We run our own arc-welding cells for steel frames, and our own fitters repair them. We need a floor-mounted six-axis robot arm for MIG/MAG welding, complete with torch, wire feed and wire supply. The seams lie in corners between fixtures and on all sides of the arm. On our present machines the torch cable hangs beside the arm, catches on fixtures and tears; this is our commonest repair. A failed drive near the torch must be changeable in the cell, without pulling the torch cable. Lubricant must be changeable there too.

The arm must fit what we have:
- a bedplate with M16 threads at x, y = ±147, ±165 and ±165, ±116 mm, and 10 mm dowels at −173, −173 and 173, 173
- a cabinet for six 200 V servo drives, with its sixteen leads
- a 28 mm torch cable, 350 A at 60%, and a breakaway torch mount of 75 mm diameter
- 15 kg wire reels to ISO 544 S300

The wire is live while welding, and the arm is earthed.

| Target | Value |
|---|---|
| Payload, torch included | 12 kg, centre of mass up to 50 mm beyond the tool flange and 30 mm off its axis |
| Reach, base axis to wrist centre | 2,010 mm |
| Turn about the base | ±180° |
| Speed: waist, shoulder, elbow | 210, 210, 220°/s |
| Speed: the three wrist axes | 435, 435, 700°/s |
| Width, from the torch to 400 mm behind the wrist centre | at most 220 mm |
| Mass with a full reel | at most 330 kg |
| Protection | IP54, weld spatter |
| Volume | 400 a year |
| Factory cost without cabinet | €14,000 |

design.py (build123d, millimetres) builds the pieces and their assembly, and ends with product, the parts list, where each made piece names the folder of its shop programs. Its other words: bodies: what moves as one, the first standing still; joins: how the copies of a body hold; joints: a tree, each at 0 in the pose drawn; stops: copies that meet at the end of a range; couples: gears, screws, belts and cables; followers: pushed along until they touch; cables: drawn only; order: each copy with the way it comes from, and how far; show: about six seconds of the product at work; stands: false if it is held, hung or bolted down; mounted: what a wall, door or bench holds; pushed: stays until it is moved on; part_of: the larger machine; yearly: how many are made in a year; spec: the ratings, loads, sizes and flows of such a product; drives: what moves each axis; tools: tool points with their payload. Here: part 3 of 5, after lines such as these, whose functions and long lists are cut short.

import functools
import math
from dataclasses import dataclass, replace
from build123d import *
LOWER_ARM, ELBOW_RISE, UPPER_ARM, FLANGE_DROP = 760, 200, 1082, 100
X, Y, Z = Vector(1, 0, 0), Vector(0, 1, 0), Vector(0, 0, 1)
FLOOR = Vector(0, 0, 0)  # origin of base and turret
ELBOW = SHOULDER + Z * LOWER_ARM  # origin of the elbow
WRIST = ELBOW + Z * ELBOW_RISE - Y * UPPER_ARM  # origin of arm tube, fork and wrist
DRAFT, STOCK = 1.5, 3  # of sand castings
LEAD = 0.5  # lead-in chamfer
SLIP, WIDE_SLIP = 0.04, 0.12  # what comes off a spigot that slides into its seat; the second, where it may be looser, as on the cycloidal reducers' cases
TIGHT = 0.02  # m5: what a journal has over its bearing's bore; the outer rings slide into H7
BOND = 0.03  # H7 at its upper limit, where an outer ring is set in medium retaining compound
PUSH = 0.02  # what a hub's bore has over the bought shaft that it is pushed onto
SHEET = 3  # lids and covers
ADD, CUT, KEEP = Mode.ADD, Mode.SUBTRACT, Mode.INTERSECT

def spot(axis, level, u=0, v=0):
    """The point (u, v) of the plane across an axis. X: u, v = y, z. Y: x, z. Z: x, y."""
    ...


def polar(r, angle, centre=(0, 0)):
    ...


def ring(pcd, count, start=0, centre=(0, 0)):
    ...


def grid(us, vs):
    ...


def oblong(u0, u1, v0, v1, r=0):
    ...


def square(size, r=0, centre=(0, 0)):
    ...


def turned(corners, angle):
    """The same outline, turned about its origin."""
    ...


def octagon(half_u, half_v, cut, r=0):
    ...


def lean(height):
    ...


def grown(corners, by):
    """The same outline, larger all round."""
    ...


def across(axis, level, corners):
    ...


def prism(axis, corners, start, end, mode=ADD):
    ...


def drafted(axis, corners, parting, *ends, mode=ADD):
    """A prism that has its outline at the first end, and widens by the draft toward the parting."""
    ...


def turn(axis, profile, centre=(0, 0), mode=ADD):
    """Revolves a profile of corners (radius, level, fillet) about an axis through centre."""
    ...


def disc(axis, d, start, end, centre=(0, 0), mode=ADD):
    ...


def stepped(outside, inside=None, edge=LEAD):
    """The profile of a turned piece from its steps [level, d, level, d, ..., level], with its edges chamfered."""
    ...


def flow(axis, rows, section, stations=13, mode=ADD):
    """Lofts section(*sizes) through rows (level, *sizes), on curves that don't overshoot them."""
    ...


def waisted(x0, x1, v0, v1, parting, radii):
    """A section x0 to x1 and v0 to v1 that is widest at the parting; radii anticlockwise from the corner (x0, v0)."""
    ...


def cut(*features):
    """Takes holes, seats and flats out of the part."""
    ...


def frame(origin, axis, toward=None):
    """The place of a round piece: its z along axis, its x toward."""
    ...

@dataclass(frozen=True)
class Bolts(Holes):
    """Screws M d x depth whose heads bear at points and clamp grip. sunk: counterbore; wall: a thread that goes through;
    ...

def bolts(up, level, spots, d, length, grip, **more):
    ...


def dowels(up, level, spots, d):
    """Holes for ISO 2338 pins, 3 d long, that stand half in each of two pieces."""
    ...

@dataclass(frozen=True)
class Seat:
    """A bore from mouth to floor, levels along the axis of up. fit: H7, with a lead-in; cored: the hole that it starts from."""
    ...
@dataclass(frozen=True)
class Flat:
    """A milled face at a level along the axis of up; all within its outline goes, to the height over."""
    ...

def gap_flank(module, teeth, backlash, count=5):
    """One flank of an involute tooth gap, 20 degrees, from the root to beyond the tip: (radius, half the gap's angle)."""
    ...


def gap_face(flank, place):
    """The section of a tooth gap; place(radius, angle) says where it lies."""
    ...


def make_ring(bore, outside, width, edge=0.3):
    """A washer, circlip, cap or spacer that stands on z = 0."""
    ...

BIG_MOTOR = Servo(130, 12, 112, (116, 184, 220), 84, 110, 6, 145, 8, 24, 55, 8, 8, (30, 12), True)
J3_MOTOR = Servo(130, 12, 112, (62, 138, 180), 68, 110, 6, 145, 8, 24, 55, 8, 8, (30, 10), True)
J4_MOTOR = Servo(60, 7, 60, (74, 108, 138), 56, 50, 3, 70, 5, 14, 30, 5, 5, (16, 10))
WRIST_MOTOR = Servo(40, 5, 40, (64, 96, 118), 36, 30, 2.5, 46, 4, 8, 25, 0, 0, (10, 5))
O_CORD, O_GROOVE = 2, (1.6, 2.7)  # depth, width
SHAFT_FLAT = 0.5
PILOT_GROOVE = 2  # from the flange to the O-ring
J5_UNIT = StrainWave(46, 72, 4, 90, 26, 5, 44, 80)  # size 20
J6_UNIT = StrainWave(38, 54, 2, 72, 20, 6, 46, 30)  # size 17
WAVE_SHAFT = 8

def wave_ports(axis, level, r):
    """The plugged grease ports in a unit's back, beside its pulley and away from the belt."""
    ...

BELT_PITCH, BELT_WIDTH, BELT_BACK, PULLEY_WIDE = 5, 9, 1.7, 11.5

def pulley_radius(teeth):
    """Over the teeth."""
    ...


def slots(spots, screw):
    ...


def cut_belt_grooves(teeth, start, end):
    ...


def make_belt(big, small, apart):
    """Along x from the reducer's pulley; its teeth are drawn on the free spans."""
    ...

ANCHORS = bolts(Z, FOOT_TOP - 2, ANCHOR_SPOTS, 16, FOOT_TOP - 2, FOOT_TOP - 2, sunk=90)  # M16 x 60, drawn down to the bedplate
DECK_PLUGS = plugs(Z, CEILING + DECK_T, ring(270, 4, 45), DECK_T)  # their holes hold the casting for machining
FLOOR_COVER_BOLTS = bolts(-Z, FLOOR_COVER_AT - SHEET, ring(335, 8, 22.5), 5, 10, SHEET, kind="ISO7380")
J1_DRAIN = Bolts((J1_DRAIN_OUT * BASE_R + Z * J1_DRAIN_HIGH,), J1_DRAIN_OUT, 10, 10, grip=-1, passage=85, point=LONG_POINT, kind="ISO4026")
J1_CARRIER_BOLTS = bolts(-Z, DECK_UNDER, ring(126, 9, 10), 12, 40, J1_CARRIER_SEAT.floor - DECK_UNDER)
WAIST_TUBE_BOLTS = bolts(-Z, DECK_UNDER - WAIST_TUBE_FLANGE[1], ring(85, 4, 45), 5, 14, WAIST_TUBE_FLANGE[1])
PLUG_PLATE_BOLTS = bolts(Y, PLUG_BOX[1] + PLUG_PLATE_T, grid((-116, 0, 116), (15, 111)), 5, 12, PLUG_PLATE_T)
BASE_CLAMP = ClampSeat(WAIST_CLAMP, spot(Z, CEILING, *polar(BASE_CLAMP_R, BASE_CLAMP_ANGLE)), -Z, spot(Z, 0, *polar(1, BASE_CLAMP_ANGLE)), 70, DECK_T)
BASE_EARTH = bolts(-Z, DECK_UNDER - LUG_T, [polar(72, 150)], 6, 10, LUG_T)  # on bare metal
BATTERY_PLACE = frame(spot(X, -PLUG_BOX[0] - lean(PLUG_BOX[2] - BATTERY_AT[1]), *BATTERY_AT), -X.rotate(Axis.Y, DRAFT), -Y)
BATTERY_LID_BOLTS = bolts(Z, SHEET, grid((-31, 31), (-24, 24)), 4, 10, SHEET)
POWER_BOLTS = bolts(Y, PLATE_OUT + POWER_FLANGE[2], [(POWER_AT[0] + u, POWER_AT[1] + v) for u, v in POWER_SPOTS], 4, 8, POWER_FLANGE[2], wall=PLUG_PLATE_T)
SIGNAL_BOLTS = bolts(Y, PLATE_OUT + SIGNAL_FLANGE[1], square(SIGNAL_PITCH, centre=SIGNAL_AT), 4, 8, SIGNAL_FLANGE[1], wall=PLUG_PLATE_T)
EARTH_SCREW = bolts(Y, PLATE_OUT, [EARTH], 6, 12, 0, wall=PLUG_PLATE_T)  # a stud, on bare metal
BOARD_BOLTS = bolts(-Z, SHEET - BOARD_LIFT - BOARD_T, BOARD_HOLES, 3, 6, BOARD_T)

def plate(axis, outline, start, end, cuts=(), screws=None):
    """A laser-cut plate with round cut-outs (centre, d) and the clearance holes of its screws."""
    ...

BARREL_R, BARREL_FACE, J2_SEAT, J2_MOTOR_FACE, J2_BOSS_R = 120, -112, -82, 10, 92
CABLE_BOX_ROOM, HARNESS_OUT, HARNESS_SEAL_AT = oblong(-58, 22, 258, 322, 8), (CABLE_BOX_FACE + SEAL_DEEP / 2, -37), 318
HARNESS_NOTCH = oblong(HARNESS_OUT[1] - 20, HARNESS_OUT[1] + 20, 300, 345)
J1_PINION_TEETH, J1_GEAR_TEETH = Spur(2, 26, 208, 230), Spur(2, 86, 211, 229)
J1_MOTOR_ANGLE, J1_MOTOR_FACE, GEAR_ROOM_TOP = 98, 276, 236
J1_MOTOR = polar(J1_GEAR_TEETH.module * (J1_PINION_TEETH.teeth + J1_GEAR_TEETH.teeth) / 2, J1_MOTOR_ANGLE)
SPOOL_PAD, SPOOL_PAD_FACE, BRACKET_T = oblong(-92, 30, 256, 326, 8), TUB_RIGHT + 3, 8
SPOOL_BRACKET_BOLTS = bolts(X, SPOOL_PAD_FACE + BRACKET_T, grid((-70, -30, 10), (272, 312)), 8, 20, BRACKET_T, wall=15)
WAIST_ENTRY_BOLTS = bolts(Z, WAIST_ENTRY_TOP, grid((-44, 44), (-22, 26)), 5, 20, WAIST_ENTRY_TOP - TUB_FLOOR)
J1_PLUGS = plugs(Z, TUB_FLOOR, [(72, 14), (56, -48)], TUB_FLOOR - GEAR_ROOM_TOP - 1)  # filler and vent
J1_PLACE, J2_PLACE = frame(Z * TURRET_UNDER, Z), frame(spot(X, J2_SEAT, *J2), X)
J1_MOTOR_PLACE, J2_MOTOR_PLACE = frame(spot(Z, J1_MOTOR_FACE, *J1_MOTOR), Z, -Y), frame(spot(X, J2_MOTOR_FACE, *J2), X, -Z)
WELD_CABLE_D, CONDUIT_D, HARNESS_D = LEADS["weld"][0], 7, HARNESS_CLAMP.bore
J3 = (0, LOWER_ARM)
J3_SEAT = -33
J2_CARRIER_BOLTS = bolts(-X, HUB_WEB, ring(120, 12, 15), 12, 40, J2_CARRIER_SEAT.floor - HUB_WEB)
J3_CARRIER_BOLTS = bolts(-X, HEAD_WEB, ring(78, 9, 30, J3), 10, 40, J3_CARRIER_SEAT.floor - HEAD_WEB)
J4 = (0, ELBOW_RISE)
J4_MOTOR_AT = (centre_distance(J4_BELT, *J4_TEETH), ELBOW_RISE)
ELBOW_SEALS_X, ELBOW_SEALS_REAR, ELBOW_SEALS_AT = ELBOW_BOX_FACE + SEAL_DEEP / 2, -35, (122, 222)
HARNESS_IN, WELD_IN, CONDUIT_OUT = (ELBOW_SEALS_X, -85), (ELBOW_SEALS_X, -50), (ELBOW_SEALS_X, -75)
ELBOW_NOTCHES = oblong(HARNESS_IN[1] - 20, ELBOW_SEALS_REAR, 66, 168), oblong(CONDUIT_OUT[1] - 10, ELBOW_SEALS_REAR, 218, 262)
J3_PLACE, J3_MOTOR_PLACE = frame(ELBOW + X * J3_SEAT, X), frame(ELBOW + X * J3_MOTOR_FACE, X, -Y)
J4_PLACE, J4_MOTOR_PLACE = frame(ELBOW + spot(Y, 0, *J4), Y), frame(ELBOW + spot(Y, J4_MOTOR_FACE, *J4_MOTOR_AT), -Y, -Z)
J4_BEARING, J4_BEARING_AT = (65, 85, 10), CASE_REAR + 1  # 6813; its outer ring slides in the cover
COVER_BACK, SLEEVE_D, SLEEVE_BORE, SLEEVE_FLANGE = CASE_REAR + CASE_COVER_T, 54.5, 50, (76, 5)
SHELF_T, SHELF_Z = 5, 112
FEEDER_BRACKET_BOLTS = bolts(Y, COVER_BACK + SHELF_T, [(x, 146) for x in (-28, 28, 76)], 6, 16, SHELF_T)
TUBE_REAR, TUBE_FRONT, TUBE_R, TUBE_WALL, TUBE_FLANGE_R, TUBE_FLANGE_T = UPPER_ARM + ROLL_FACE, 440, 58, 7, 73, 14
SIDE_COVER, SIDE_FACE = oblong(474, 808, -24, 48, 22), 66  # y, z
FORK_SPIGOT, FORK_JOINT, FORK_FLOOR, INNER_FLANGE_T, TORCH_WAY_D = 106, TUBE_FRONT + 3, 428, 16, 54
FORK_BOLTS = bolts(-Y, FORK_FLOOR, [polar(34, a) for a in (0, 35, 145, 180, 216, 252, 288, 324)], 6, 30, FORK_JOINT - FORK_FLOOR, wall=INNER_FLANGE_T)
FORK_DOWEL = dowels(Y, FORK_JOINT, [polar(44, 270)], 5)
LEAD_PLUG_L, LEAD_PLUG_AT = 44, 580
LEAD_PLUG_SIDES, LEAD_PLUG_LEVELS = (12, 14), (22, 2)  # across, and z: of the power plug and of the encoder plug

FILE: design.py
CHEEK_R, CHEEK_IN, CHEEK_OUT, COVER_OUT, COVER_WALL, COVER_BOSS = 50, 59.5, 72, 95.5, 4, 13
COVER_RIM = CHEEK_OUT - 2  # as cast
CHEEK_RISE = (14, 7)  # degrees, of the lower and the upper edge
CHEEK_REAR, ROOT_FRONT = 420, 406


def cheek_edge(y, upper):
    """The height of the straight edge that leaves the cheek's round end."""
    a = math.radians(CHEEK_RISE[upper])
    return y * math.tan(a) + (1 if upper else -1) * CHEEK_R / math.cos(a)


CHEEK = [(-CHEEK_R, cheek_edge(-CHEEK_R, 0), CHEEK_R), (160, cheek_edge(160, 0), 300), (CHEEK_REAR - 6, -8, 16), (CHEEK_REAR + 2, 94, 16),
    (310, cheek_edge(310, 1), 500), (-CHEEK_R, cheek_edge(-CHEEK_R, 1), CHEEK_R)]
KEEL_ROWS = [(105, -20, 69, 6), (180, -33, 67, 14), (260, -50, 63, 26), (340, -65, 58, 38), (ROOT_FRONT + 12, -72, 54, 44)]  # y, bottom, half width there, radius
GAP = [(-CHEEK_IN, -70), (CHEEK_IN, -70), (CHEEK_IN, 135, 200), (44, 300, 200), (42, ROOT_FRONT, 14),
    (-42, ROOT_FRONT, 14), (-44, 300, 200), (-CHEEK_IN, 135, 200)]  # x, y
BRIDGE_FRONT, BRIDGE_UNDER, MOTOR_HIGH, MOTOR_LEDGE, MOTOR_PLATE_T = 258, 28, 56, 64, 4
PULLEY_TEETH, BELT_LENGTHS = 20, {1: 830, -1: 700}  # right: J5, left: J6
MOTOR_Y = {side: math.sqrt(((length - PULLEY_TEETH * BELT_PITCH) / 2) ** 2 - MOTOR_HIGH**2) for side, length in BELT_LENGTHS.items()}
MOTOR_ROOM = oblong(BRIDGE_FRONT + 9, ROOT_FRONT - 16, BRIDGE_UNDER + 5.5, 78.5, 5)
COVER_SPOTS = [(66, -28.5), (150, -7.5), (240, -3), (340, -2), (405, 2), (409, 83), (240, 73), (150, 62), (66, 51.5)]
COVER_BOLTS = {s: bolts(X * s, s * (CHEEK_OUT + 16), COVER_SPOTS, 4, 25, 16, sunk=9, wall=13) for s in (1, -1)}
MOTOR_LEDGES = {s: Flat(X * s, s * MOTOR_LEDGE, oblong(y - 43, y + 43, MOTOR_HIGH - 21.5, MOTOR_HIGH + 21.5, 4.5), CHEEK_OUT - MOTOR_LEDGE + 1)
    for s, y in MOTOR_Y.items()}
MOTOR_WINDOWS = {s: oblong(y - 27, y + 27, MOTOR_HIGH - 21.3, MOTOR_HIGH + 21.3, 4.3) for s, y in MOTOR_Y.items()}
MOTOR_PLATE_SPOTS = grid((-33, 33), (-12, 12))
MOTOR_PLATE_BOLTS = {s: bolts(X * s, s * (MOTOR_LEDGE + MOTOR_PLATE_T), [(y + u, MOTOR_HIGH + v) for u, v in MOTOR_PLATE_SPOTS], 4, 12, MOTOR_PLATE_T)
    for s, y in MOTOR_Y.items()}
SUPPORT_BEARING, TRUNNION_FLANGE = (60, 78, 10), (90, 4)  # 6812
J5_CASE_SEAT = Seat(X, J5_UNIT.body, CHEEK_OUT, CHEEK_IN - 2, cored=66, fit=True)
TRUNNION_SEAT = Seat(-X, SUPPORT_BEARING[1] + 0.04, -CHEEK_OUT, 2 - CHEEK_IN, cored=72, fit=True)
J5_CASE_BOLTS = bolts(X, CHEEK_OUT + J5_UNIT.flange_t, ring(81, 6, 9), 4, 12, J5_UNIT.flange_t, wall=13)  # one head lies between the belt's spans
J5_PORTS = wave_ports(X, CHEEK_OUT + J5_UNIT.flange_t, 24)
TRUNNION_BOLTS = bolts(-X, -CHEEK_OUT - TRUNNION_FLANGE[1], ring(84, 6, 41), 3, 12, TRUNNION_FLANGE[1], wall=13)
ROOT_ROOM_R, ROOT_ROOM_FRONT = 43, ROOT_FRONT - 10
TORCH_WAY = Seat(Y, TORCH_WAY_D, FORK_JOINT, FORK_FLOOR - STOCK - 1, cored=48, fit=True)
ROOT_SPOTFACE = Seat(-Y, 81, FORK_FLOOR - STOCK, FORK_FLOOR, cored=TORCH_WAY_D)
FORK_SHOULDER = TUBE_FRONT - 0.2  # the spigot's end bears, not the tube's rim
LEAD_WAY = oblong(-40, 40, MOTOR_Y[-1] + 22, MOTOR_Y[1] - 22, 6)  # x, y


def keel_section(bottom, half, r):
    return [(0, bottom), (half, bottom + lean(half), r), (CHEEK_OUT - 1.5, -9), (CHEEK_OUT - 1.5, 20),
        (1.5 - CHEEK_OUT, 20), (1.5 - CHEEK_OUT, -9), (-half, bottom + lean(half), r)]


@functools.cache
def fork_pattern():
    out, rear = CHEEK_OUT + STOCK, TUBE_FRONT + STOCK
    with BuildPart() as body:
        drafted(X, CHEEK, 0, out, -out)
        flow(Y, KEEL_ROWS, keel_section, 9)
        turn(Y, [(0, ROOT_FRONT - 4), (TUBE_FLANGE_R - 3, ROOT_FRONT - 2), (TUBE_FLANGE_R + 1, CHEEK_REAR + 4, 6),
            (TUBE_R + 2, TUBE_FRONT), (TUBE_R + 2, rear + 8), (0, rear + 8)])
        prism(Z, waisted(-80, 80, -90, rear + 4.5, 0, (0, 0, 0, 0)), -100, 120, KEEP)
    return body.part


@functools.cache
def fork_cores():
    """The space between the cheeks with their eyes, and the motor room in the bridge."""
    out = CHEEK_OUT + STOCK
    with BuildPart() as gap:
        prism(Z, GAP, -90, 110)
        prism(X, oblong(BRIDGE_FRONT, 440, BRIDGE_UNDER, 130, 8), -70, 70, CUT)
        disc(X, J5_CASE_SEAT.cored, 0, out)
        disc(X, TRUNNION_SEAT.cored, -out, 0)
        turn(Y, [(0, ROOT_ROOM_FRONT), (ROOT_ROOM_R, ROOT_ROOM_FRONT, 2), (ROOT_ROOM_R, ROOT_SPOTFACE.mouth, 2),
            (24, ROOT_SPOTFACE.mouth), (24, TORCH_WAY.mouth + 6), (0, TORCH_WAY.mouth + 6)])
    with BuildPart() as room:
        prism(X, MOTOR_ROOM, -57, 57)
        prism(Z, LEAD_WAY, BRIDGE_UNDER, MOTOR_HIGH)
        for side, window in MOTOR_WINDOWS.items():
            prism(X, grown(window, -2), 0, side * out)
    return [gap.part, room.part]


def make_fork():
    spigot = (FORK_SPIGOT - WIDE_SLIP) / 2
    with BuildPart() as fork:
        add(fork_pattern())
        cut(*fork_cores(), [Flat(X * s, s * CHEEK_OUT, oblong(-60, CHEEK_REAR + 24, -70, 104)).milled() for s in (1, -1)])
        turn(Y, [(0, FORK_JOINT), (spigot - LEAD, FORK_JOINT), (spigot, FORK_JOINT - LEAD),
            (spigot, FORK_SHOULDER), (90, FORK_SHOULDER), (90, 460), (0, 460)], mode=CUT)
        cut(*(s.bored() for s in (J5_CASE_SEAT, TRUNNION_SEAT, TORCH_WAY, ROOT_SPOTFACE)), [ledge.milled() for ledge in MOTOR_LEDGES.values()])
        for side, window in MOTOR_WINDOWS.items():
            prism(X, window, side * 55, side * CHEEK_OUT, CUT)
        screws = (J5_CASE_BOLTS, TRUNNION_BOLTS, *COVER_BOLTS.values(), *MOTOR_PLATE_BOLTS.values())
        cut([hole for b in screws for hole in b.tapped()], FORK_BOLTS.clear() + FORK_DOWEL.drilled())
    return fork.part


LEAD_WAY_Y = sum(MOTOR_Y.values()) / 2
LEAD_SLITS = {"J5": (-16, -33), "J6": (16, 33)}  # x of the power lead and of the encoder lead


def make_lead_grommet():
    """A slit block of sponge rubber that stops the bridge's slot; it is 1 larger all round when free."""
    with BuildPart() as grommet:
        plate(Z, LEAD_WAY, BRIDGE_UNDER - 2, BRIDGE_UNDER + 7, [((x, LEAD_WAY_Y), 4) for pair in LEAD_SLITS.values() for x in pair])
    return grommet.part


def dish(side, inset=0):
    """The belt cover's outside, or with an inset its inside."""
    top = COVER_OUT - inset
    with BuildPart() as body:
        drafted(X, grown(CHEEK, -inset - lean(COVER_OUT - CHEEK_OUT)), side * COVER_RIM, side * top)
        fillet(body.faces().sort_by(Axis.X)[-(side > 0)].edges(), 12 - inset)
    return body.part


@functools.cache
def belt_cover_core(side, boss=COVER_BOSS):
    with BuildPart() as room:
        add(dish(side, COVER_WALL))
        for centre in COVER_SPOTS:
            turn(X, [(0, side * COVER_RIM), (boss / 2, side * COVER_RIM), (boss / 2 + 0.7, side * COVER_OUT), (0, side * COVER_OUT)], centre, CUT)
    return room.part


def make_belt_cover(side):
    with BuildPart() as cover:
        add(dish(side))
        cut(belt_cover_core(side), Flat(-X * side, side * CHEEK_OUT, oblong(-60, CHEEK_REAR + 14, -70, 104)).milled(), COVER_BOLTS[side].clear())
    return cover.part


# Wrist motors and belts. Each belt runs between the inner flange of one pulley and the outer flange of the other
PULLEY_IN, PULLEY_FLANGE = 78.5, (36, 1)
PULLEY_R = pulley_radius(PULLEY_TEETH)
PULLEY = stepped([0, PULLEY_FLANGE[0], PULLEY_FLANGE[1], 2 * PULLEY_R, PULLEY_WIDE], [0, WAVE_SHAFT + PUSH, PULLEY_WIDE], 0.3)
PULLEY_SCREW = bolts(X, WAVE_SHAFT / 2 - SHAFT_FLAT + 8, [(0, 6)], 4, 8, -4, wall=12, kind="ISO4026")
MOTOR_PLATE = oblong(-40, 40, -20.5, 20.5, 4)
MOTOR_PLATE_HOLE = ((0, 0), WRIST_MOTOR.pilot + 0.3)
WRIST_MOTOR_BOLTS = bolts(Z, WRIST_MOTOR.flange_t, WRIST_MOTOR.spots(), 4, 10, WRIST_MOTOR.flange_t, wall=MOTOR_PLATE_T)
WRIST_MOTOR_PLACES = {s: frame(WRIST + spot(X, s * MOTOR_LEDGE, y, MOTOR_HIGH), -X * s, -Y * s) for s, y in MOTOR_Y.items()}
PULLEY_PLACES = [place for s, y in MOTOR_Y.items() for place in (
    frame(WRIST + X * s * PULLEY_IN, X * s, Y), frame(WRIST + spot(X, s * (PULLEY_IN + PULLEY_WIDE), y, MOTOR_HIGH), -X * s, -Y))]
PLATE_SLOTS = slots(MOTOR_PLATE_SPOTS, 4)


def make_pulley():
    with BuildPart() as pulley:
        turn(Z, PULLEY)
        cut_belt_grooves(PULLEY_TEETH, PULLEY_FLANGE[1], PULLEY_WIDE)
        cut(PULLEY_SCREW.tapped())
    return pulley.part


def make_motor_plate():
    with BuildPart() as part:
        plate(Z, MOTOR_PLATE, -MOTOR_PLATE_T, 0, [MOTOR_PLATE_HOLE])
        for slot in PLATE_SLOTS:
            prism(Z, slot, -MOTOR_PLATE_T, 0, CUT)
        cut(WRIST_MOTOR_BOLTS.tapped())
    return part.part


def make_wrist_belt(side):
    return make_belt(PULLEY_TEETH, PULLEY_TEETH, math.hypot(MOTOR_Y[side], MOTOR_HIGH))


def belt_place(side):
    return frame(WRIST + X * side * (PULLEY_IN + (PULLEY_WIDE - BELT_WIDTH) / 2), X * side, Vector(0, MOTOR_Y[side], MOTOR_HIGH))


# ---------------------------------------------------------------- Wrist, about its centre
WRIST_HALF, WRIST_LONG, WRIST_TOP, WRIST_UNDER, WRIST_PLATE_T = 57.5, 62, -44, -90, 6
WRIST_PLAN = octagon(WRIST_HALF, WRIST_LONG, 20, 10)
LOBE_R, LOBE_IN, FLUTE_AT = 47, {1: 36, -1: 25}, 24
MITRE_MODULE, MITRE_TEETH, MITRE_FACE, MITRE_TIP = 2.5, 30, 8, 77
MITRE_BACKLASH = 0.02  # of each gear; the hardened pair is lapped together and marked, and its shim then closes it
J6_BEARING, J6_BEARINGS_AT = (65, 85, 10), (-62, -86)  # two angular contact bearings 71813, back to back
# The tight journal swells the inner rings and so preloads the pair. The outer spacer is ground shorter than the inner,
# to suit the measured fit, so that about 350 N are left when the nut is closed
J6_SPACER_STEP = 0.02
J6_SEAL = (70, 78, 5)  # it runs on the nut
FLANGE_BORE, ROOF, ROOF_UNDER = 50, -24.5, -28.5
J5_OUTPUT_AT, J6_OUTPUT_AT, SUPPORT_AT = CHEEK_OUT - J5_UNIT.seat, -44, -47

J6_BEARING_SEAT = Seat(-Z, J6_BEARING[1] + BOND, WRIST_UNDER, J6_BEARINGS_AT[0] + J6_BEARING[2], cored=80, fit=True)
ROOF_SPOTFACE = Seat(-Z, 62, ROOF_UNDER - 2, ROOF_UNDER, cored=46)
WRIST_SLEEVE_SEAT = Seat(-Z, 55, ROOF_UNDER, ROOF + 1.5, cored=46, fit=True)
SUPPORT_SEAT = Seat(-X, SUPPORT_BEARING[1] + BOND, -WRIST_HALF, -29, fit=True)
DRIVER_WAY = Seat(-X, 40, SUPPORT_SEAT.floor, -LOBE_IN[-1] + 2, fit=True)
J5_SPOTFACE = Seat(-X, 39.5, LOBE_IN[1] - 1, LOBE_IN[1] + 2)
J5_BODY_ROOM = Seat(X, J5_UNIT.body + 2, WRIST_HALF, J5_OUTPUT_AT + 3)
J5_OUTPUT_SEAT = Seat(X, J5_UNIT.hub, J5_BODY_ROOM.floor, J5_OUTPUT_AT, fit=True)
J5_OUTPUT_BOLTS = bolts(-X, J5_SPOTFACE.floor, ring(30, 8, 22.5), 5, 16, J5_OUTPUT_AT - J5_SPOTFACE.floor)
WRIST_PLATE_BOLTS = bolts(-Z, WRIST_UNDER - 2, grid((-38, 38), (-45, 45)), 4, 12, 2, sunk=WRIST_PLATE_T - 2)
GREASE_WAY_AT, GREASE_WAY_RISE = -52, 10  # filler in front and vent behind; they rise over the upper bearing into the gear chamber

WRIST_PLUGS = [Bolts((Vector(0, side * WRIST_LONG, GREASE_WAY_AT),), (Y * side).rotate(Axis.X, -side * GREASE_WAY_RISE), 6, 6,
    grip=-2, passage=26, kind="ISO4026") for side in (-1, 1)]


@functools.cache
def wrist_pattern():
    parting = WRIST_UNDER - STOCK
    plan = [(u + math.copysign(STOCK * (abs(u) == WRIST_HALF), u), v, r) for u, v, r in WRIST_PLAN]
    with BuildPart() as body:
        drafted(Z, grown(plan, -0.6), parting, WRIST_TOP)
        fillet(body.faces().sort_by(Axis.Z)[-1].edges(), 6)
        for x in (-FLUTE_AT, FLUTE_AT):
            turn(Z, [(0, WRIST_UNDER + 4), (5.5, WRIST_UNDER + 4, 4), (6.8, WRIST_TOP + 1), (0, WRIST_TOP + 1)], (x, -WRIST_LONG - 2), CUT)
        turn(Z, [(0, WRIST_TOP - 1), (49, WRIST_TOP - 1), (46, -35, 8), (35.5, ROOF, 6), (0, ROOF)])
        for side, inner in LOBE_IN.items():
            foot = LOBE_R + 2.4
            with BuildPart() as lobe:
                prism(X, [(-foot, parting), (foot, parting), (LOBE_R - 1.2, LOBE_R, LOBE_R - 0.5), (1.2 - LOBE_R, LOBE_R, LOBE_R - 0.5)],
                    side * 10, side * 70)
                prism(Y, [(side * (inner - 2), parting), (side * (WRIST_HALF + 5), parting), (side * (WRIST_HALF + 2), 50), (side * (inner + 1), 50)],
                    -60, 60, KEEP)
            add(lobe.part)
    return body.part


@functools.cache
def wrist_core():
    with BuildPart() as core:
        turn(Z, [(0, WRIST_UNDER - STOCK), (40.5, WRIST_UNDER - STOCK), (40.5, -35.2), (33.8, ROOF_UNDER), (31, ROOF_UNDER),
            (29.5, ROOF_SPOTFACE.mouth), (23, ROOF_SPOTFACE.mouth), (22.8, ROOF), (0, ROOF)])
    return core.part


def make_wrist_housing():
    with BuildPart() as wrist:
        add(wrist_pattern())
        cut(wrist_core(), Flat(-Z, WRIST_UNDER, square(150)).milled(),
            [Flat(X * s, s * WRIST_HALF, oblong(-70, 70, -100, 55)).milled() for s in (1, -1)])
        cut(*(s.bored() for s in (J6_BEARING_SEAT, ROOF_SPOTFACE, WRIST_SLEEVE_SEAT)))
        cut(*(s.bored() for s in (SUPPORT_SEAT, DRIVER_WAY, J5_SPOTFACE, J5_BODY_ROOM, J5_OUTPUT_SEAT)))
        cut(J5_OUTPUT_BOLTS.clear() + WRIST_PLATE_BOLTS.tapped(), *(plug.tapped() for plug in WRIST_PLUGS))
    return wrist.part


# A sleeve in the roof reaches down into the flange shaft, and its X-ring shuts the gears off from the torch cable's way
X_RING_CORD, X_RING_AT, X_GROOVE = 1.78, -41, (1.55, 2.2)  # AS568-033; the groove's depth from the track, and its width
X_TRACK, X_TRACK_FLOOR, SLEEVE_MOUTH_R = 56, -46, 1.5
WRIST_SLEEVE = [
    *stepped([X_TRACK_FLOOR + 0.5, X_TRACK - 0.2, ROOF_UNDER - 1.5, 58, ROOF_UNDER, WRIST_SLEEVE_SEAT.d + 0.05, ROOF], edge=0.3)[:-2],
    (FLANGE_BORE / 2 + SLEEVE_MOUTH_R, ROOF), (FLANGE_BORE / 2, ROOF - SLEEVE_MOUTH_R), (FLANGE_BORE / 2, X_TRACK_FLOOR + 1),
    (FLANGE_BORE / 2 + LEAD, X_TRACK_FLOOR + 0.5),
]
X_RING_GROOVE = oblong(X_TRACK / 2 - X_GROOVE[0], X_TRACK / 2, X_RING_AT - X_GROOVE[1] / 2, X_RING_AT + X_GROOVE[1] / 2)


def make_wrist_sleeve():
    with BuildPart() as sleeve:
        turn(Z, WRIST_SLEEVE)
        turn(Z, X_RING_GROOVE, mode=CUT)
    return sleeve.part


def make_x_ring():
    centre, lobe = (X_RING_GROOVE[0][0] + X_RING_CORD / 2, X_RING_AT), X_RING_CORD / 4
    with BuildPart() as seal:
        turn(Z, square(X_RING_CORD - lobe, centre=centre))
        for corner in square(X_RING_CORD - 2 * lobe + 0.1, centre=centre):
            turn(Z, square(2 * lobe - 0.1, lobe - 0.1, corner))
    return seal.part


PLATE_UNDER = WRIST_UNDER - WRIST_PLATE_T
BEARING_SHIM_T = 0.5  # chosen from 0.4 to 1 at assembly, so that the plate clamps the outer rings by 0.03 as it seats
BEARING_SHIM = (79.5, J6_BEARING[1] - 0.2)
PLATE_SPIGOT = (J6_BEARING[1] - 0.1, J6_BEARINGS_AT[1] - BEARING_SHIM_T)
NUT_WAY = Seat(-Z, 74, PLATE_UNDER, PLATE_SPIGOT[1] + LEAD)
J6_SEAL_SEAT = Seat(-Z, J6_SEAL[1], PLATE_UNDER, PLATE_UNDER + J6_SEAL[2] + 0.5, cored=NUT_WAY.d, fit=True)


def make_bearing_shim():
    bore, outside = BEARING_SHIM
    with BuildPart() as shim:
        plate(Z, square(outside, outside / 2), PLATE_SPIGOT[1], J6_BEARINGS_AT[1], [((0, 0), bore)])
    return shim.part


def make_wrist_plate():
    with BuildPart() as part:
        prism(Z, WRIST_PLAN, PLATE_UNDER, WRIST_UNDER)
        disc(Z, PLATE_SPIGOT[0], WRIST_UNDER, PLATE_SPIGOT[1])
        cut(*(s.bored() for s in (NUT_WAY, J6_SEAL_SEAT)), WRIST_PLATE_BOLTS.clear())
    return part.part


# The mitre pair. Each gear lies about z, with the cone's apex at the origin and its back toward -z.
CONE = MITRE_MODULE * MITRE_TEETH / math.sqrt(2)
TOE = 1 - MITRE_FACE / CONE


def on_cone(height, share=1):
    """(r, z) of a point at a height above the pitch cone, at a share of the cone's length."""
    return share * (CONE + height) / math.sqrt(2), -share * (CONE - height) / math.sqrt(2)


def mitre_rim(back):
    """The toothed rim's profile, from the back round to the toe's root."""
    tip = on_cone(MITRE_MODULE)
    return [(MITRE_TIP / 2, back), (MITRE_TIP / 2, tip[1] * MITRE_TIP / 2 / tip[0]), on_cone(MITRE_MODULE, TOE), on_cone(-1.5 * MITRE_MODULE, TOE)]


def mitre_gap():
    """One tooth gap, centred on +x: the gap of the equivalent spur gear, run toward the apex."""
    flank = gap_flank(MITRE_MODULE, MITRE_TEETH * math.sqrt(2), MITRE_BACKLASH)

    def place(share):
        def at(r, a):
            radius, z = on_cone(r * math.cos(a) - CONE, share)
            return Vector(radius, share * r * math.sin(a), z)
        return at

    return Solid.make_loft([gap_face(flank, place(share)).outer_wire() for share in (TOE - 0.01, 1.14)], ruled=True)


def cut_mitre_teeth(start):
    gap = mitre_gap()
    cut([gap.rotate(Axis.Z, start + 360 * k / MITRE_TEETH) for k in range(MITRE_TEETH)])


MITRE_ROOT = mitre_rim(0)[-1][1]
FLANGE_PILOT, FLANGE_PCD, PILOT_HIGH = 63, 57, 2.5  # the tool flange
FLANGE_BOLTS = bolts(-Z, -FLANGE_DROP - 10, ring(FLANGE_PCD, 6, 30), 4, 16, 10, sunk=6)
FLANGE_DOWEL = dowels(-Z, -FLANGE_DROP, [polar(FLANGE_PCD / 2, 0)], 4)
NUT_THREAD, NUT_UNDER, NUT_TOP = (J6_BEARING[0], 1), PILOT_HIGH - FLANGE_DROP, J6_BEARINGS_AT[1]  # M65 x 1
THREAD_RELIEF = oblong(NUT_THREAD[0] / 2 - 0.8, J6_BEARING[0] / 2 + 1, NUT_TOP - 2, NUT_TOP + 0.5)
SHAFT_SHOULDER, MITRE_BACK, J6_JOURNAL = J6_BEARING_SEAT.floor, -46, J6_BEARING[0] + TIGHT
FLANGE_SHAFT = [
    (FLANGE_BORE / 2 + LEAD, -FLANGE_DROP), (FLANGE_PILOT / 2 - 0.3, -FLANGE_DROP), (FLANGE_PILOT / 2, 0.3 - FLANGE_DROP),
    (FLANGE_PILOT / 2, NUT_UNDER - 0.3), (NUT_THREAD[0] / 2, NUT_UNDER + 0.7), (NUT_THREAD[0] / 2, NUT_TOP), (J6_JOURNAL / 2, NUT_TOP),
    (J6_JOURNAL / 2, SHAFT_SHOULDER), (35, SHAFT_SHOULDER), (35, MITRE_BACK), *mitre_rim(MITRE_BACK),
    (X_TRACK / 2 + LEAD, MITRE_ROOT), (X_TRACK / 2, MITRE_ROOT - 1.5), (X_TRACK / 2, X_TRACK_FLOOR),
    (FLANGE_BORE / 2, X_TRACK_FLOOR), (FLANGE_BORE / 2, LEAD - FLANGE_DROP),
]
FLANGE_NUT = stepped([NUT_UNDER, J6_SEAL[0], NUT_TOP], [NUT_UNDER, NUT_THREAD[0], NUT_TOP], 0.3)
NUT_NOTCHES, NUT_NOTCH = 4, (4, 1.5)  # for the socket: width, depth
MITRE_WEB, MITRE_SPIGOT = -38, 14
SHIM_T = 0.5  # chosen from 0.2 to 1.2 at assembly, to take the backlash out of the mitre pair
SHIM, PINION_BACK = square(J6_UNIT.hub, J6_UNIT.hub / 2), J6_OUTPUT_AT + SHIM_T
SHIM_HOLE = ((0, 0), MITRE_SPIGOT + 0.6)
MITRE_PINION = [(MITRE_SPIGOT / 2 + LEAD, PINION_BACK), *mitre_rim(PINION_BACK), (24, MITRE_ROOT), (20, MITRE_WEB),
    (MITRE_SPIGOT / 2, MITRE_WEB), (MITRE_SPIGOT / 2, PINION_BACK + LEAD)]
MITRE_BOLTS = bolts(Z, MITRE_WEB, ring(27, 6), 4, 12, MITRE_WEB - J6_OUTPUT_AT)
MITRE_PLACE = frame(WRIST, X)
J5_PLACE, J6_PLACE = frame(WRIST + X * J5_OUTPUT_AT, X), frame(WRIST + X * J6_OUTPUT_AT, -X)
SPACER_HIGH = J6_BEARINGS_AT[0] - J6_BEARINGS_AT[1] - J6_BEARING[2]
SPACERS = {"Inner spacer": (J6_BEARING[0] + 0.1, 70, SPACER_HIGH), "Outer spacer": (80, J6_BEARING[1] - 0.1, SPACER_HIGH - J6_SPACER_STEP)}


def make_flange_shaft():
    with BuildPart() as shaft:
        turn(Z, FLANGE_SHAFT)
        turn(Z, THREAD_RELIEF, mode=CUT)
        cut_mitre_teeth(0)
        cut(FLANGE_BOLTS.tapped() + FLANGE_DOWEL.drilled())
    return shaft.part


def make_mitre_pinion():
    with BuildPart() as pinion:
        turn(Z, MITRE_PINION)
        cut_mitre_teeth(0)
        cut(MITRE_BOLTS.clear())
    return pinion.part


def make_mitre_shim():
    with BuildPart() as shim:
        plate(Z, SHIM, J6_OUTPUT_AT, PINION_BACK, [SHIM_HOLE], MITRE_BOLTS)
    return shim.part


def make_flange_nut():
    wide, deep = NUT_NOTCH
    notch = Solid.extrude(across(Z, NUT_UNDER, oblong(NUT_THREAD[0] / 2 - 2, J6_SEAL[0], -wide / 2, wide / 2)), Z * deep)
    with BuildPart() as nut:
        turn(Z, FLANGE_NUT)
        with PolarLocations(0, NUT_NOTCHES):
            cut(notch)
    return nut.part


def make_spacer(name):
    return make_ring(*SPACERS[name])


# The trunnion carries the J6 reducer and the wrist's left bearing
J6_SEAT = J6_UNIT.seat - J6_OUTPUT_AT
TRUNNION_END = CHEEK_OUT + TRUNNION_FLANGE[1]
TRUNNION = stepped(
    [-SUPPORT_AT, SUPPORT_BEARING[0] + TIGHT, SUPPORT_BEARING[2] - SUPPORT_AT, 65, 58.5, SUPPORT_BEARING[1], CHEEK_OUT, TRUNNION_FLANGE[0], TRUNNION_END],
    [-SUPPORT_AT, J6_UNIT.body, J6_SEAT, J6_UNIT.flange + 1, TRUNNION_END],
)
J6_CASE_BOLTS = bolts(Z, J6_SEAT + J6_UNIT.flange_t, ring(66, 8, 22.5), 3, 10, J6_UNIT.flange_t, wall=5.5)
J6_PORTS = wave_ports(Z, J6_SEAT + J6_UNIT.flange_t, 20.5)
TRUNNION_PLACE, TRUNNION_HOLES = frame(WRIST, -X), TRUNNION_BOLTS.seen_from(frame(FLOOR, -X))


def make_trunnion():
    with BuildPart() as trunnion:
        turn(Z, TRUNNION)
        cut(TRUNNION_HOLES.clear() + J6_CASE_BOLTS.tapped())
    return trunnion.part


# ---------------------------------------------------------------- Torch, about the wrist centre
ADAPTER_D, ADAPTER_T, MOUNT_D, MOUNT_END, BOOT_END, HOLDER_END = 78, 18, 75, -190, -242, -272
ADAPTER_UNDER = -FLANGE_DROP - ADAPTER_T + 2
ADAPTER_BORE, MOUNT_PCD, MOUNT_SPIGOT_HIGH = 44, 62, 3
ADAPTER = stepped([ADAPTER_UNDER, ADAPTER_D, 2 - FLANGE_DROP], [ADAPTER_UNDER, ADAPTER_BORE, -FLANGE_DROP, FLANGE_PILOT + SLIP, 2 - FLANGE_DROP])
# The mount's screws squeeze the laminate across its plies, against square nuts that lie 6 clear of the flange
MOUNT_NUT, MOUNT_NUT_AT, MOUNT_ANGLES = (8, 4), ADAPTER_UNDER + 6, (60, 180, 300)  # DIN 557 M5: across flats, thickness
MOUNT_BOLTS = bolts(-Z, ADAPTER_UNDER - 14, [polar(MOUNT_PCD / 2, a) for a in MOUNT_ANGLES], 5, 25, 20, sunk=ADAPTER_UNDER - 14 - MOUNT_END)
NUT_POCKETS = [Flat(Z, MOUNT_NUT_AT, turned(oblong(MOUNT_PCD / 2 - 4.1, MOUNT_PCD / 2 + 4.1, -5.7, 5.7, 1.6), a), ADAPTER_T - 6) for a in MOUNT_ANGLES]
MOUNT_DOWEL = dowels(-Z, ADAPTER_UNDER, [polar(MOUNT_PCD / 2, 120)], 4)
HOLDER_SPIGOT, NECK_SHANK, SHANK_END = 36, 16, HOLDER_END + 40
NECK_KEY, NECK_FLAT, NECK_CLAMP_AT = (4, 2, 20), 1, HOLDER_END + 13  # the holder's key clocks the neck: width, height, length
NECK_STRAIGHT, NECK_BEND_R, NECK_BEND, NECK_TAIL, NOZZLE_L, STICK_OUT = -385, 110, 35, 26, 78, 12
NECK_END = Vector(0, NECK_BEND_R * (1 - math.cos(math.radians(NECK_BEND))), NECK_STRAIGHT - NECK_BEND_R * math.sin(math.radians(NECK_BEND)))
NECK_WAY_OUT = Vector(0, math.sin(math.radians(NECK_BEND)), -math.cos(math.radians(NECK_BEND)))
NOZZLE_AT = 14  # along the neck's tail
NOZZLE_PLACE, TIP_SEAT = frame(WRIST + NECK_END + NECK_WAY_OUT * NOZZLE_AT, NECK_WAY_OUT, X), NECK_TAIL - NOZZLE_AT
NECK_CLAMP = bolts(X, NECK_SHANK / 2 - NECK_FLAT + 12, [(0, NECK_CLAMP_AT)], 8, 12, -4, wall=16, kind="ISO4026")


def make_torch_adapter():
    with BuildPart() as adapter:
        turn(Z, ADAPTER)
        cut([pocket.milled() for pocket in NUT_POCKETS])
        cut(FLANGE_BOLTS.clear() + MOUNT_BOLTS.clear() + FLANGE_DOWEL.turned_over().drilled() + MOUNT_DOWEL.drilled())
    return adapter.part


@functools.cache
def make_square_nut():
    flats, thick = MOUNT_NUT
    with BuildPart() as nut:
        plate(Z, square(flats), 0, thick, [((0, 0), MOUNT_BOLTS.d)])
    return nut.part


def make_torch_mount():
    """The breakaway mount with its switch."""
    grooves = [(MOUNT_D / 2 - depth, z + dz) for z in (-152, -170) for depth, dz in ((0, 1), (1, 0), (0, -1))]
    r, top = (ADAPTER_BORE - SLIP) / 2, ADAPTER_UNDER + MOUNT_SPIGOT_HIGH
    with BuildPart() as mount:
        turn(Z, [(20, top), (r - LEAD, top), (r, top - LEAD), (r, ADAPTER_UNDER), (MOUNT_D / 2, ADAPTER_UNDER), *grooves, (MOUNT_D / 2, MOUNT_END),
            (HOLDER_SPIGOT / 2, MOUNT_END), (HOLDER_SPIGOT / 2, MOUNT_END + 20), (20, MOUNT_END + 22)])
        prism(Y, oblong(-13, 13, -148, -134, 5), -MOUNT_D / 2 - 1.5, -MOUNT_D / 2 + 1.5)  # lamp window
        cut(MOUNT_BOLTS.clear() + MOUNT_DOWEL.turned_over().drilled())
    return mount.part


def neck_key(play=0, mode=ADD):
    wide, high, length = NECK_KEY
    prism(Z, oblong(-NECK_SHANK / 2 - 1, high + play - NECK_SHANK / 2, -(wide + play) / 2, (wide + play) / 2), SHANK_END - length - play, SHANK_END, mode)


def make_neck_holder():
    """The mount's sprung part, which finds its place again after a knock."""
    with BuildPart() as holder:
        turn(Z, stepped([HOLDER_END, 45, MOUNT_END, HOLDER_SPIGOT, MOUNT_END + 16], [HOLDER_END, NECK_SHANK + 0.05, SHANK_END, 10, MOUNT_END + 16], 3))
        neck_key()
        cut(NECK_CLAMP.tapped())
    return holder.part


def make_boot():
    ribs = [(37.5, MOUNT_END), (37.5, -198), (36.5, -207), (33.5, -216), (27.5, -227), (26, -236)]
    outside = [(r - depth, z - drop) for r, z in ribs for depth, drop in ((0, 0), (0, 4), (3, 5.5))][1:-1]
    with BuildPart() as boot:
        turn(Z, [(36.5, MOUNT_END - 1), *outside, (21.8, BOOT_END), (21.8, -222), (29, -205), (32, MOUNT_END - 1)])
    return boot.part


def make_swan_neck():
    start, knee = Vector(0, 0, HOLDER_END - 22), Vector(0, 0, NECK_STRAIGHT)
    path = Wire([Edge.make_line(start, knee), Edge.make_tangent_arc(knee, -Z, NECK_END),
        Edge.make_line(NECK_END, NECK_END + NECK_WAY_OUT * NECK_TAIL)])
    with BuildPart() as neck:
        sweep(Face(Wire.make_circle(NECK_SHANK / 2, Plane(start)), [Wire.make_circle(3, Plane(start))]), path)
        turn(Z, stepped([start.Z, NECK_SHANK, SHANK_END], [start.Z, 6, SHANK_END], 0))
        neck_key(0.03, CUT)
        prism(X, square(10, centre=(0, NECK_CLAMP_AT)), NECK_SHANK / 2 - NECK_FLAT, NECK_SHANK, CUT)
    return neck.part


def make_neck_nut():
    with BuildPart() as nut:
        turn(Z, stepped([HOLDER_END - 22, 20, HOLDER_END - 7, 26, HOLDER_END], [HOLDER_END - 22, NECK_SHANK, HOLDER_END], 1))
    return nut.part


def make_nozzle():
    with BuildPart() as nozzle:
        turn(Z, [(8, 0), (10, 0), (10, 38), (9.4, 39), (10, 40), (10, NOZZLE_L - 14), (8.5, NOZZLE_L), (7, NOZZLE_L), (8, NOZZLE_L - 14)])
    return nozzle.part


def make_contact_tip():
    """With its holder and gas diffuser."""
    with BuildPart() as tip:
        turn(Z, stepped([TIP_SEAT - 8, 6, TIP_SEAT, 13, 44, 8, NOZZLE_L - 2], [TIP_SEAT - 8, 4, 40, 1.4, NOZZLE_L - 2]))
        disc(X, 2, -7, 7, (0, 30), CUT)
    return tip.part


# ---------------------------------------------------------------- Wire feeder, about J3
SHELF = (-46, 92, 226, 160)  # x from, x to, rear edge, top of the upright
FEEDER_FRONT, FEEDER_REAR, FEEDER_FOOT = 92, 216, 7
FEEDER_BOLTS = bolts(Z, SHELF_Z + FEEDER_FOOT, grid((-30, 40), (FEEDER_FRONT + 10, FEEDER_REAR - 10)), 5, 12, FEEDER_FOOT, wall=SHELF_T)
SHELF_BEND_R = 8


def make_feeder_bracket():
    x0, x1, rear, top = SHELF
    front, under = COVER_BACK, SHELF_Z - SHELF_T
    with BuildPart() as bracket:
        prism(X, [(front, top), (front, under, SHELF_BEND_R + SHELF_T), (rear, under), (rear, SHELF_Z),
            (front + SHELF_T, SHELF_Z, SHELF_BEND_R), (front + SHELF_T, top)], x0, x1)
        cut(FEEDER_BRACKET_BOLTS.clear() + FEEDER_BOLTS.tapped())
    return bracket.part


def make_feeder():
    """Four-roll drive plate, gear motor, torch socket and wire inlet."""
    middle = (FEEDER_FRONT + FEEDER_REAR) / 2
    with BuildPart() as feeder:
        plate(Z, oblong(-40, 50, FEEDER_FRONT, FEEDER_REAR, 6), SHELF_Z, SHELF_Z + FEEDER_FOOT, screws=FEEDER_BOLTS)
        prism(X, oblong(FEEDER_FRONT, FEEDER_REAR, SHELF_Z + 4, 244, 10), -20, -6)
        for y, z in grid((middle - 19, middle + 19), (ELBOW_RISE - 16, ELBOW_RISE + 16)):
            disc(X, 30, -6, 8, (y, z))
        disc(X, 62, -84, -20, (middle, 160))
        disc(Y, 40, FEEDER_FRONT - 4, FEEDER_FRONT + 22, J4)
        disc(Y, 20, FEEDER_REAR - 22, FEEDER_REAR + 12, J4)
        prism(X, oblong(FEEDER_FRONT + 22, FEEDER_REAR - 22, 128, 160, 4), -6, 28)
    return feeder.part


# ---------------------------------------------------------------- Wire drum; its pieces lie about z, which is x
SPOOL_AT, SPOOL_FACE = (232, 404), SPOOL_PAD_FACE + BRACKET_T
SPOOL_PLACE = frame(spot(X, SPOOL_FACE, *SPOOL_AT), X)
BACK_R, LID_R, LIP_R, SHELL_T, SHELL_DEPTHS, SHELL_DRAFT = 164, 167, 170, 2.6, (62, 86), 3
SEAM, SKIRT_R, SKIRT_HIGH = SHELL_DEPTHS[0], LIP_R + 0.5, 2  # the lid's skirt centres it on the lip
SHELL_FLOOR, DRAWN_T, LIP_T = 2.6, 2.3, 2.7  # the back's floor; what is drawn thinner; the back's lip
REEL, REEL_AT, WOUND_D = (300, 103, 50.5), 18, 286  # ISO 544 S300: across, wide, least bore
DRIVE_PIN_R, DRIVE_HOLE, DRIVE_PIN = 44.5, 10, (9.5, 14)  # ISO 544; the pin: d, length
CAP_UNDER, CAP_T = REEL_AT + REEL[1] + 2.5, 8
SPINDLE_R, SPINDLE_FLANGE_R, SPINDLE_SHOULDER, HUB_TAPER = 21, 45, 15, 1  # the spindle follows the draft of the moulded hub
SPINDLE_END = CAP_UNDER - 3.5  # the cap floats on the felt and is pinned against turning, so its screw sets the drag
SPINDLE = [*stepped([SHELL_FLOOR, 2 * SPINDLE_FLANGE_R, SPINDLE_SHOULDER])[:4], (SPINDLE_R + HUB_TAPER, SPINDLE_SHOULDER),
    (SPINDLE_R, SPINDLE_END - LEAD), (SPINDLE_R - LEAD, SPINDLE_END), (0, SPINDLE_END), (0, SHELL_FLOOR)]
SPINDLE_BOLTS = bolts(-Z, -BRACKET_T, ring(70, 4, 45), 6, 20, BRACKET_T + SHELL_FLOOR, wall=SPINDLE_SHOULDER - SHELL_FLOOR)
REEL_HUB_R, REEL_HUB_FLANGE_R, HUB_PLAY = 25, 53, 0.25  # it turns with the reel, and insulates it
REEL_HUB = [(0, SPINDLE_SHOULDER), (REEL_HUB_FLANGE_R, SPINDLE_SHOULDER), (REEL_HUB_FLANGE_R - 0.2, REEL_AT, 1), (REEL_HUB_R, REEL_AT, 0.8),
    (REEL_HUB_R - HUB_TAPER, SPINDLE_END, 1.5), (0, SPINDLE_END)]
REEL_CAP = stepped([CAP_UNDER, 80, CAP_UNDER + CAP_T], [CAP_UNDER, 9, CAP_UNDER + CAP_T])
BRAKE_FELT = (52, 80, CAP_UNDER - REEL_AT - REEL[1])  # 3 thick, squeezed
REEL_SCREW = bolts(Z, CAP_UNDER + CAP_T, [(0, 0)], 8, 25, CAP_UNDER + CAP_T - SPINDLE_END)
CAP_DOWEL = dowels(Z, SPINDLE_END, [(12.5, 0)], 6)
CAP_HOLE = replace(CAP_DOWEL, points=(CAP_DOWEL.points[0] + Z * REEL_SCREW.grip,), d=6.5, depth=CAP_T + 1, fit=False)
SPOOL_BRACKET = [(-86, 260, 10), (60, 260, 60), (SPOOL_AT[0] + 62, SPOOL_AT[1] - 50, 40), (SPOOL_AT[0] + 62, SPOOL_AT[1] + 56, 40),
    (SPOOL_AT[0] - 56, SPOOL_AT[1] + 56, 40), (50, 330, 60), (-86, 326, 10)]

# The wire leaves the reel on a tangent, through a notch at the seam, and enters its conduit on an angle
OUTLET_ANGLE, OUTLET, OUTLET_HALF, OUTLET_FOOT = 165, Vector(150, 130, REEL_AT + REEL[1] / 2), 20, 124
OUTLET_TOP, OUTLET_BEND_R, OUTLET_END_R = OUTLET.Z + 13, 3, 12
COUPLING_THREAD, COUPLING_HOLE, COUPLING_OUT = 12, 12.5, 18
OUTLET_PLACE = SPOOL_PLACE * Rot(0, 0, OUTLET_ANGLE)
OUTLET_BOLTS = bolts(Z, SHEET, [(OUTLET_FOOT + 10, OUTLET.Y + v) for v in (-11, 11)], 5, 10, SHEET, wall=BRACKET_T)
OUTLET_THREADS = OUTLET_BOLTS.seen_from(OUTLET_PLACE.inverse())
NOTCH, NOTCH_ANGLE = oblong(150, 184, -18, 18, 7), 216
BACK_NOTCH, LID_NOTCH = Flat(Z, SEAM - 14, turned(NOTCH, NOTCH_ANGLE), 15), Flat(Z, SHELL_DEPTHS[1] - 24, turned(NOTCH, -NOTCH_ANGLE), 28)
CATCH_HALF, CATCH_PAD, CATCH_BARB, CATCH_TAPE = 26, (38, 52), 1.2, 0.8


def make_spool_bracket():
    with BuildPart() as bracket:
        plate(X, SPOOL_BRACKET, SPOOL_PAD_FACE, SPOOL_FACE, screws=SPOOL_BRACKET_BOLTS)
        cut([hole.moved(SPOOL_PLACE) for hole in SPINDLE_BOLTS.clear()] + OUTLET_THREADS.tapped())
    return bracket.part


def make_outlet_angle():
    back, front = OUTLET.X, OUTLET.X + SHEET
    with BuildPart() as angle:
        prism(Y, [(OUTLET_FOOT, 0), (front, 0, OUTLET_BEND_R + SHEET), (front, OUTLET_TOP), (back, OUTLET_TOP),
            (back, SHEET, OUTLET_BEND_R), (OUTLET_FOOT, SHEET)], OUTLET.Y - OUTLET_HALF, OUTLET.Y + OUTLET_HALF)
        fillet(angle.edges().filter_by(Axis.X).group_by(Axis.Z)[-1], OUTLET_END_R)
        disc(X, COUPLING_HOLE, back, front, (OUTLET.Y, OUTLET.Z), CUT)
        cut(OUTLET_BOLTS.clear())
    return angle.part


def shell_wall(r, below):
    """The radius of a shell, below the seam at which it has r."""
    return r - below * math.tan(math.radians(SHELL_DRAFT))


def shell_inside(r, depth, bend):
    """The inside of a drum shell, from its floor on z = 0 up to the seam."""
    return [(0, SHELL_FLOOR), (shell_wall(r - SHELL_T, depth - SHELL_FLOOR), SHELL_FLOOR, 6), (r - SHELL_T, depth, bend + SHELL_T)]


def shell_outside(r, depth, bend, floor, lip):
    under, outer = SHELL_FLOOR - floor, r - SHELL_T + DRAWN_T
    return [(outer, depth - lip, bend), (shell_wall(outer, depth - SHELL_FLOOR), under, 6 + DRAWN_T), (0, under)]


BACK_INSIDE = [*shell_inside(BACK_R, SEAM, 3), (LIP_R, SEAM)]
LID_PANEL_R, LID_PANEL_SUNK = 72, 1.5  # the round panel in the lid's face
LID_PANEL = [(0, LID_PANEL_SUNK), (LID_PANEL_R - 4, LID_PANEL_SUNK, 6), (LID_PANEL_R, 0, 6)]
LID_INSIDE = [*((r, z + SHELL_FLOOR, *bend) for r, z, *bend in LID_PANEL), *shell_inside(LID_R, SHELL_DEPTHS[1], 1.4)[1:],
    (SKIRT_R, SHELL_DEPTHS[1], 0.4), (SKIRT_R + 0.1, SHELL_DEPTHS[1] + SKIRT_HIGH)]


def make_drum_back():
    with BuildPart() as shell:
        turn(Z, [*BACK_INSIDE, (LIP_R, SEAM - LIP_T), *shell_outside(BACK_R, SEAM, 3, SHELL_FLOOR, LIP_T)])
        cut(SPINDLE_BOLTS.clear(), BACK_NOTCH.milled())
    return shell.part


def make_drum_lid():
    depth, rim = SHELL_DEPTHS[1], SKIRT_R + DRAWN_T
    with BuildPart() as shell:
        turn(Z, [*LID_INSIDE, (rim, depth + SKIRT_HIGH), (rim, depth - DRAWN_T, 2.7), *shell_outside(LID_R + 0.1, depth, 2.8, DRAWN_T, DRAWN_T)[:-1],
            *((max(r - 0.7, 0), z + SHELL_FLOOR - DRAWN_T, *bend) for r, z, *bend in LID_PANEL[::-1])])
        cut(LID_NOTCH.milled())
    return shell.part


def make_drum_catch():
    """A ribbed tongue, bonded to the lid, that hooks behind the lip; z = 0 is the seam and x is radial."""
    (near, far), clear, hook = CATCH_PAD, SKIRT_R + DRAWN_T + 1, -LIP_T
    pad = [(shell_wall(LID_R, z) + CATCH_TAPE, z) for z in (far, near)]
    barb = [(clear, hook), (LIP_R - CATCH_BARB, hook), (LIP_R - CATCH_BARB, hook - 1.5), (clear, hook - 10), (clear + 2, hook - 10)]
    with BuildPart() as catch:
        turn(Z, [*pad, (clear, 4), *barb, (clear + 2, 4), *((r + 2.5, z) for r, z in pad[::-1])])
        prism(Z, oblong(0, 2 * LID_R, -CATCH_HALF, CATCH_HALF), -20, far, KEEP)
        for y in (-18, 0, 18):
            prism(Y, [(clear + 0.3, 4), (clear + 5, 4), (pad[0][0] + 3, far - 4), (pad[0][0] + 0.5, far - 4), (pad[1][0] + 0.3, near)], y - 1.5, y + 1.5)
    return catch.part


def make_catch_tape():
    (near, far), skin = CATCH_PAD, DRAWN_T - SHELL_T + 0.1
    with BuildPart() as tape:
        turn(Z, [(shell_wall(LID_R, z) + out, z) for z, out in ((near, skin), (near, CATCH_TAPE), (far, CATCH_TAPE), (far, skin))])
        prism(Z, oblong(0, 2 * LID_R, -CATCH_HALF, CATCH_HALF), near, far, KEEP)
    return tape.part


def make_spindle():
    with BuildPart() as spindle:
        turn(Z, SPINDLE)
        cut(SPINDLE_BOLTS.tapped() + REEL_SCREW.tapped() + CAP_DOWEL.drilled())
    return spindle.part


def make_reel_cap():
    with BuildPart() as cap:
        turn(Z, REEL_CAP)
        cut(CAP_HOLE.drilled())
    return cap.part


def reel_hub_outside():
    d, length = DRIVE_PIN
    with BuildPart() as body:
        turn(Z, REEL_HUB)
        turn(Z, [(0, REEL_AT), (d / 2, REEL_AT), (d / 2 - 0.3, REEL_AT + length, 1.5), (0, REEL_AT + length)], (DRIVE_PIN_R, 0))
    return body.part


def make_reel_hub():
    bore, foot, hollow = SPINDLE_R + HUB_PLAY, SPINDLE_SHOULDER, REEL_AT + DRIVE_PIN[1] - 3
    with BuildPart() as hub:
        add(reel_hub_outside())
        turn(Z, [(0, foot), (bore + HUB_TAPER, foot), (bore, SPINDLE_END), (0, SPINDLE_END)], mode=CUT)
        turn(Z, [(0, foot), (2.2, foot), (1.9, hollow), (0, hollow)], (DRIVE_PIN_R, 0), CUT)
    return hub.part


def make_reel():
    d, wide, bore = REEL
    with BuildPart() as reel:
        turn(Z, stepped([0, d, 5, WOUND_D, wide - 5, d, wide], [0, bore, wide]))
        disc(Z, DRIVE_HOLE, 0, DRIVE_PIN[1] + 6, (DRIVE_PIN_R, 0), CUT)
    return reel.part


# ---------------------------------------------------------------- Places
def mesh_turn(toward, pinion_turn, pinion, gear):
    """How far the gear is turned to mesh with a pinion that lies toward an angle and is itself turned."""
    return toward + ((toward + 180 - pinion_turn) * pinion.teeth / 360 - 0.5) * 360 / gear.teeth


J1_INPUT_PLACE = Rot(0, 0, mesh_turn(J1_MOTOR_ANGLE, 270, J1_PINION_TEETH, J1_GEAR_TEETH))
J1_PINION_PLACE, J4_PULLEY_PLACE = frame(spot(Z, 0, *J1_MOTOR), Z, -Y), frame(ELBOW + spot(Y, 0, *J4_MOTOR_AT), Y, -Z)
MOTOR_PLACES = {"J1": J1_MOTOR_PLACE, "J2": J2_MOTOR_PLACE, "J3": J3_MOTOR_PLACE, "J4": J4_MOTOR_PLACE,
    "J5": WRIST_MOTOR_PLACES[1], "J6": WRIST_MOTOR_PLACES[-1]}
MOTORS = {"J1": BIG_MOTOR, "J2": BIG_MOTOR, "J3": J3_MOTOR, "J4": J4_MOTOR, "J5": WRIST_MOTOR, "J6": WRIST_MOTOR}
J2_CARRIER_PLACE, J3_CARRIER_PLACE = frame(X * J2_SEAT, X), frame(spot(X, J3_SEAT, *J3), X)  # on the lower arm
O_RING_AT = {"case": PILOT_GROOVE + O_GROOVE[1] / 2, "motor": -1 - O_GROOVE[1] / 2}
SUPPORT_PLACE, J4_BEARING_PLACE = TRUNNION_PLACE * Pos(0, 0, -SUPPORT_AT), J4_PLACE * Pos(0, 0, J4_BEARING_AT)
LID_PLACE = SPOOL_PLACE * Pos(0, 0, sum(SHELL_DEPTHS)) * Rot(180, 0, 0)
J5_OWN, J6_OWN = frame(X * J5_OUTPUT_AT, X), Pos(0, 0, J6_OUTPUT_AT) * Rot(180, 0, 0)  # on the wrist; on the mitre pinion
PLUGGED = [axis for axis, m in MOTORS.items() if m.plugged]
LEAD_PLUG_PLACES = [[frame(WRIST + spot(X, side * SIDE_FACE, LEAD_PLUG_AT, z), -X * side) for side in (-1, 1)] for z in LEAD_PLUG_LEVELS]  # of each kind J5's, then J6's
SEALS = {  # the foot of each module, its notch and its cables
    "Harness seal": (Vector(HARNESS_OUT[0], 0, HARNESS_SEAL_AT), HARNESS_NOTCH, [(HARNESS_OUT[1], HARNESS_D)]),
    "Lower elbow seal": (ELBOW + Vector(ELBOW_SEALS_X, 0, ELBOW_SEALS_AT[0]), ELBOW_NOTCHES[0], [(HARNESS_IN[1], HARNESS_D), (WELD_IN[1], WELD_CABLE_D)]),
    "Upper elbow seal": (ELBOW + Vector(ELBOW_SEALS_X, 0, ELBOW_SEALS_AT[1]), ELBOW_NOTCHES[1], [(CONDUIT_OUT[1], CONDUIT_D), (WELD_IN[1], WELD_CABLE_D)]),
}

# The tapped holes of the bought reducers, in their own coordinates
J1_CARRIER_HOLES = J1_CARRIER_BOLTS.seen_from(J1_PLACE)
J2_CARRIER_HOLES, J3_CARRIER_HOLES = J2_CARRIER_BOLTS.seen_from(J2_CARRIER_PLACE), J3_CARRIER_BOLTS.seen_from(J3_CARRIER_PLACE)
J5_OUTPUT_HOLES, J6_OUTPUT_HOLES = J5_OUTPUT_BOLTS.seen_from(J5_OWN), MITRE_BOLTS.seen_from(J6_OWN)

# Every screwed joint: its pattern, and where the pattern's origin stands
SCREWS = {
    "Anchor bolt": [(ANCHORS, FLOOR)],
    "J1 carrier screw": [(J1_CARRIER_BOLTS, FLOOR)],

    "Waist tube screw": [(WAIST_TUBE_BOLTS, FLOOR)],
    "Connector plate screw": [(PLUG_PLATE_BOLTS, FLOOR)],
    "Power socket screw": [(POWER_BOLTS, FLOOR)],
    "Signal socket screw": [(SIGNAL_BOLTS, FLOOR)],
    "Floor cover screw": [(FLOOR_COVER_BOLTS, FLOOR)],
    "Deck plug": [(DECK_PLUGS, FLOOR)],
    "Battery lid screw": [(BATTERY_LID_BOLTS, BATTERY_PLACE)],
    "Earth screw": [(EARTH_SCREW, FLOOR)],
    "Base earth screw": [(BASE_EARTH, FLOOR)],
    "Board screw": [(BOARD_BOLTS, BATTERY_PLACE)],
    "Waist clamp screw": [(BASE_CLAMP.bolts, FLOOR)],
    "Waist entry screw": [(WAIST_ENTRY_BOLTS, FLOOR)],
    "J1 grease plug": [(J1_PLUGS, FLOOR)],
    "J1 drain plug": [(J1_DRAIN, FLOOR)],
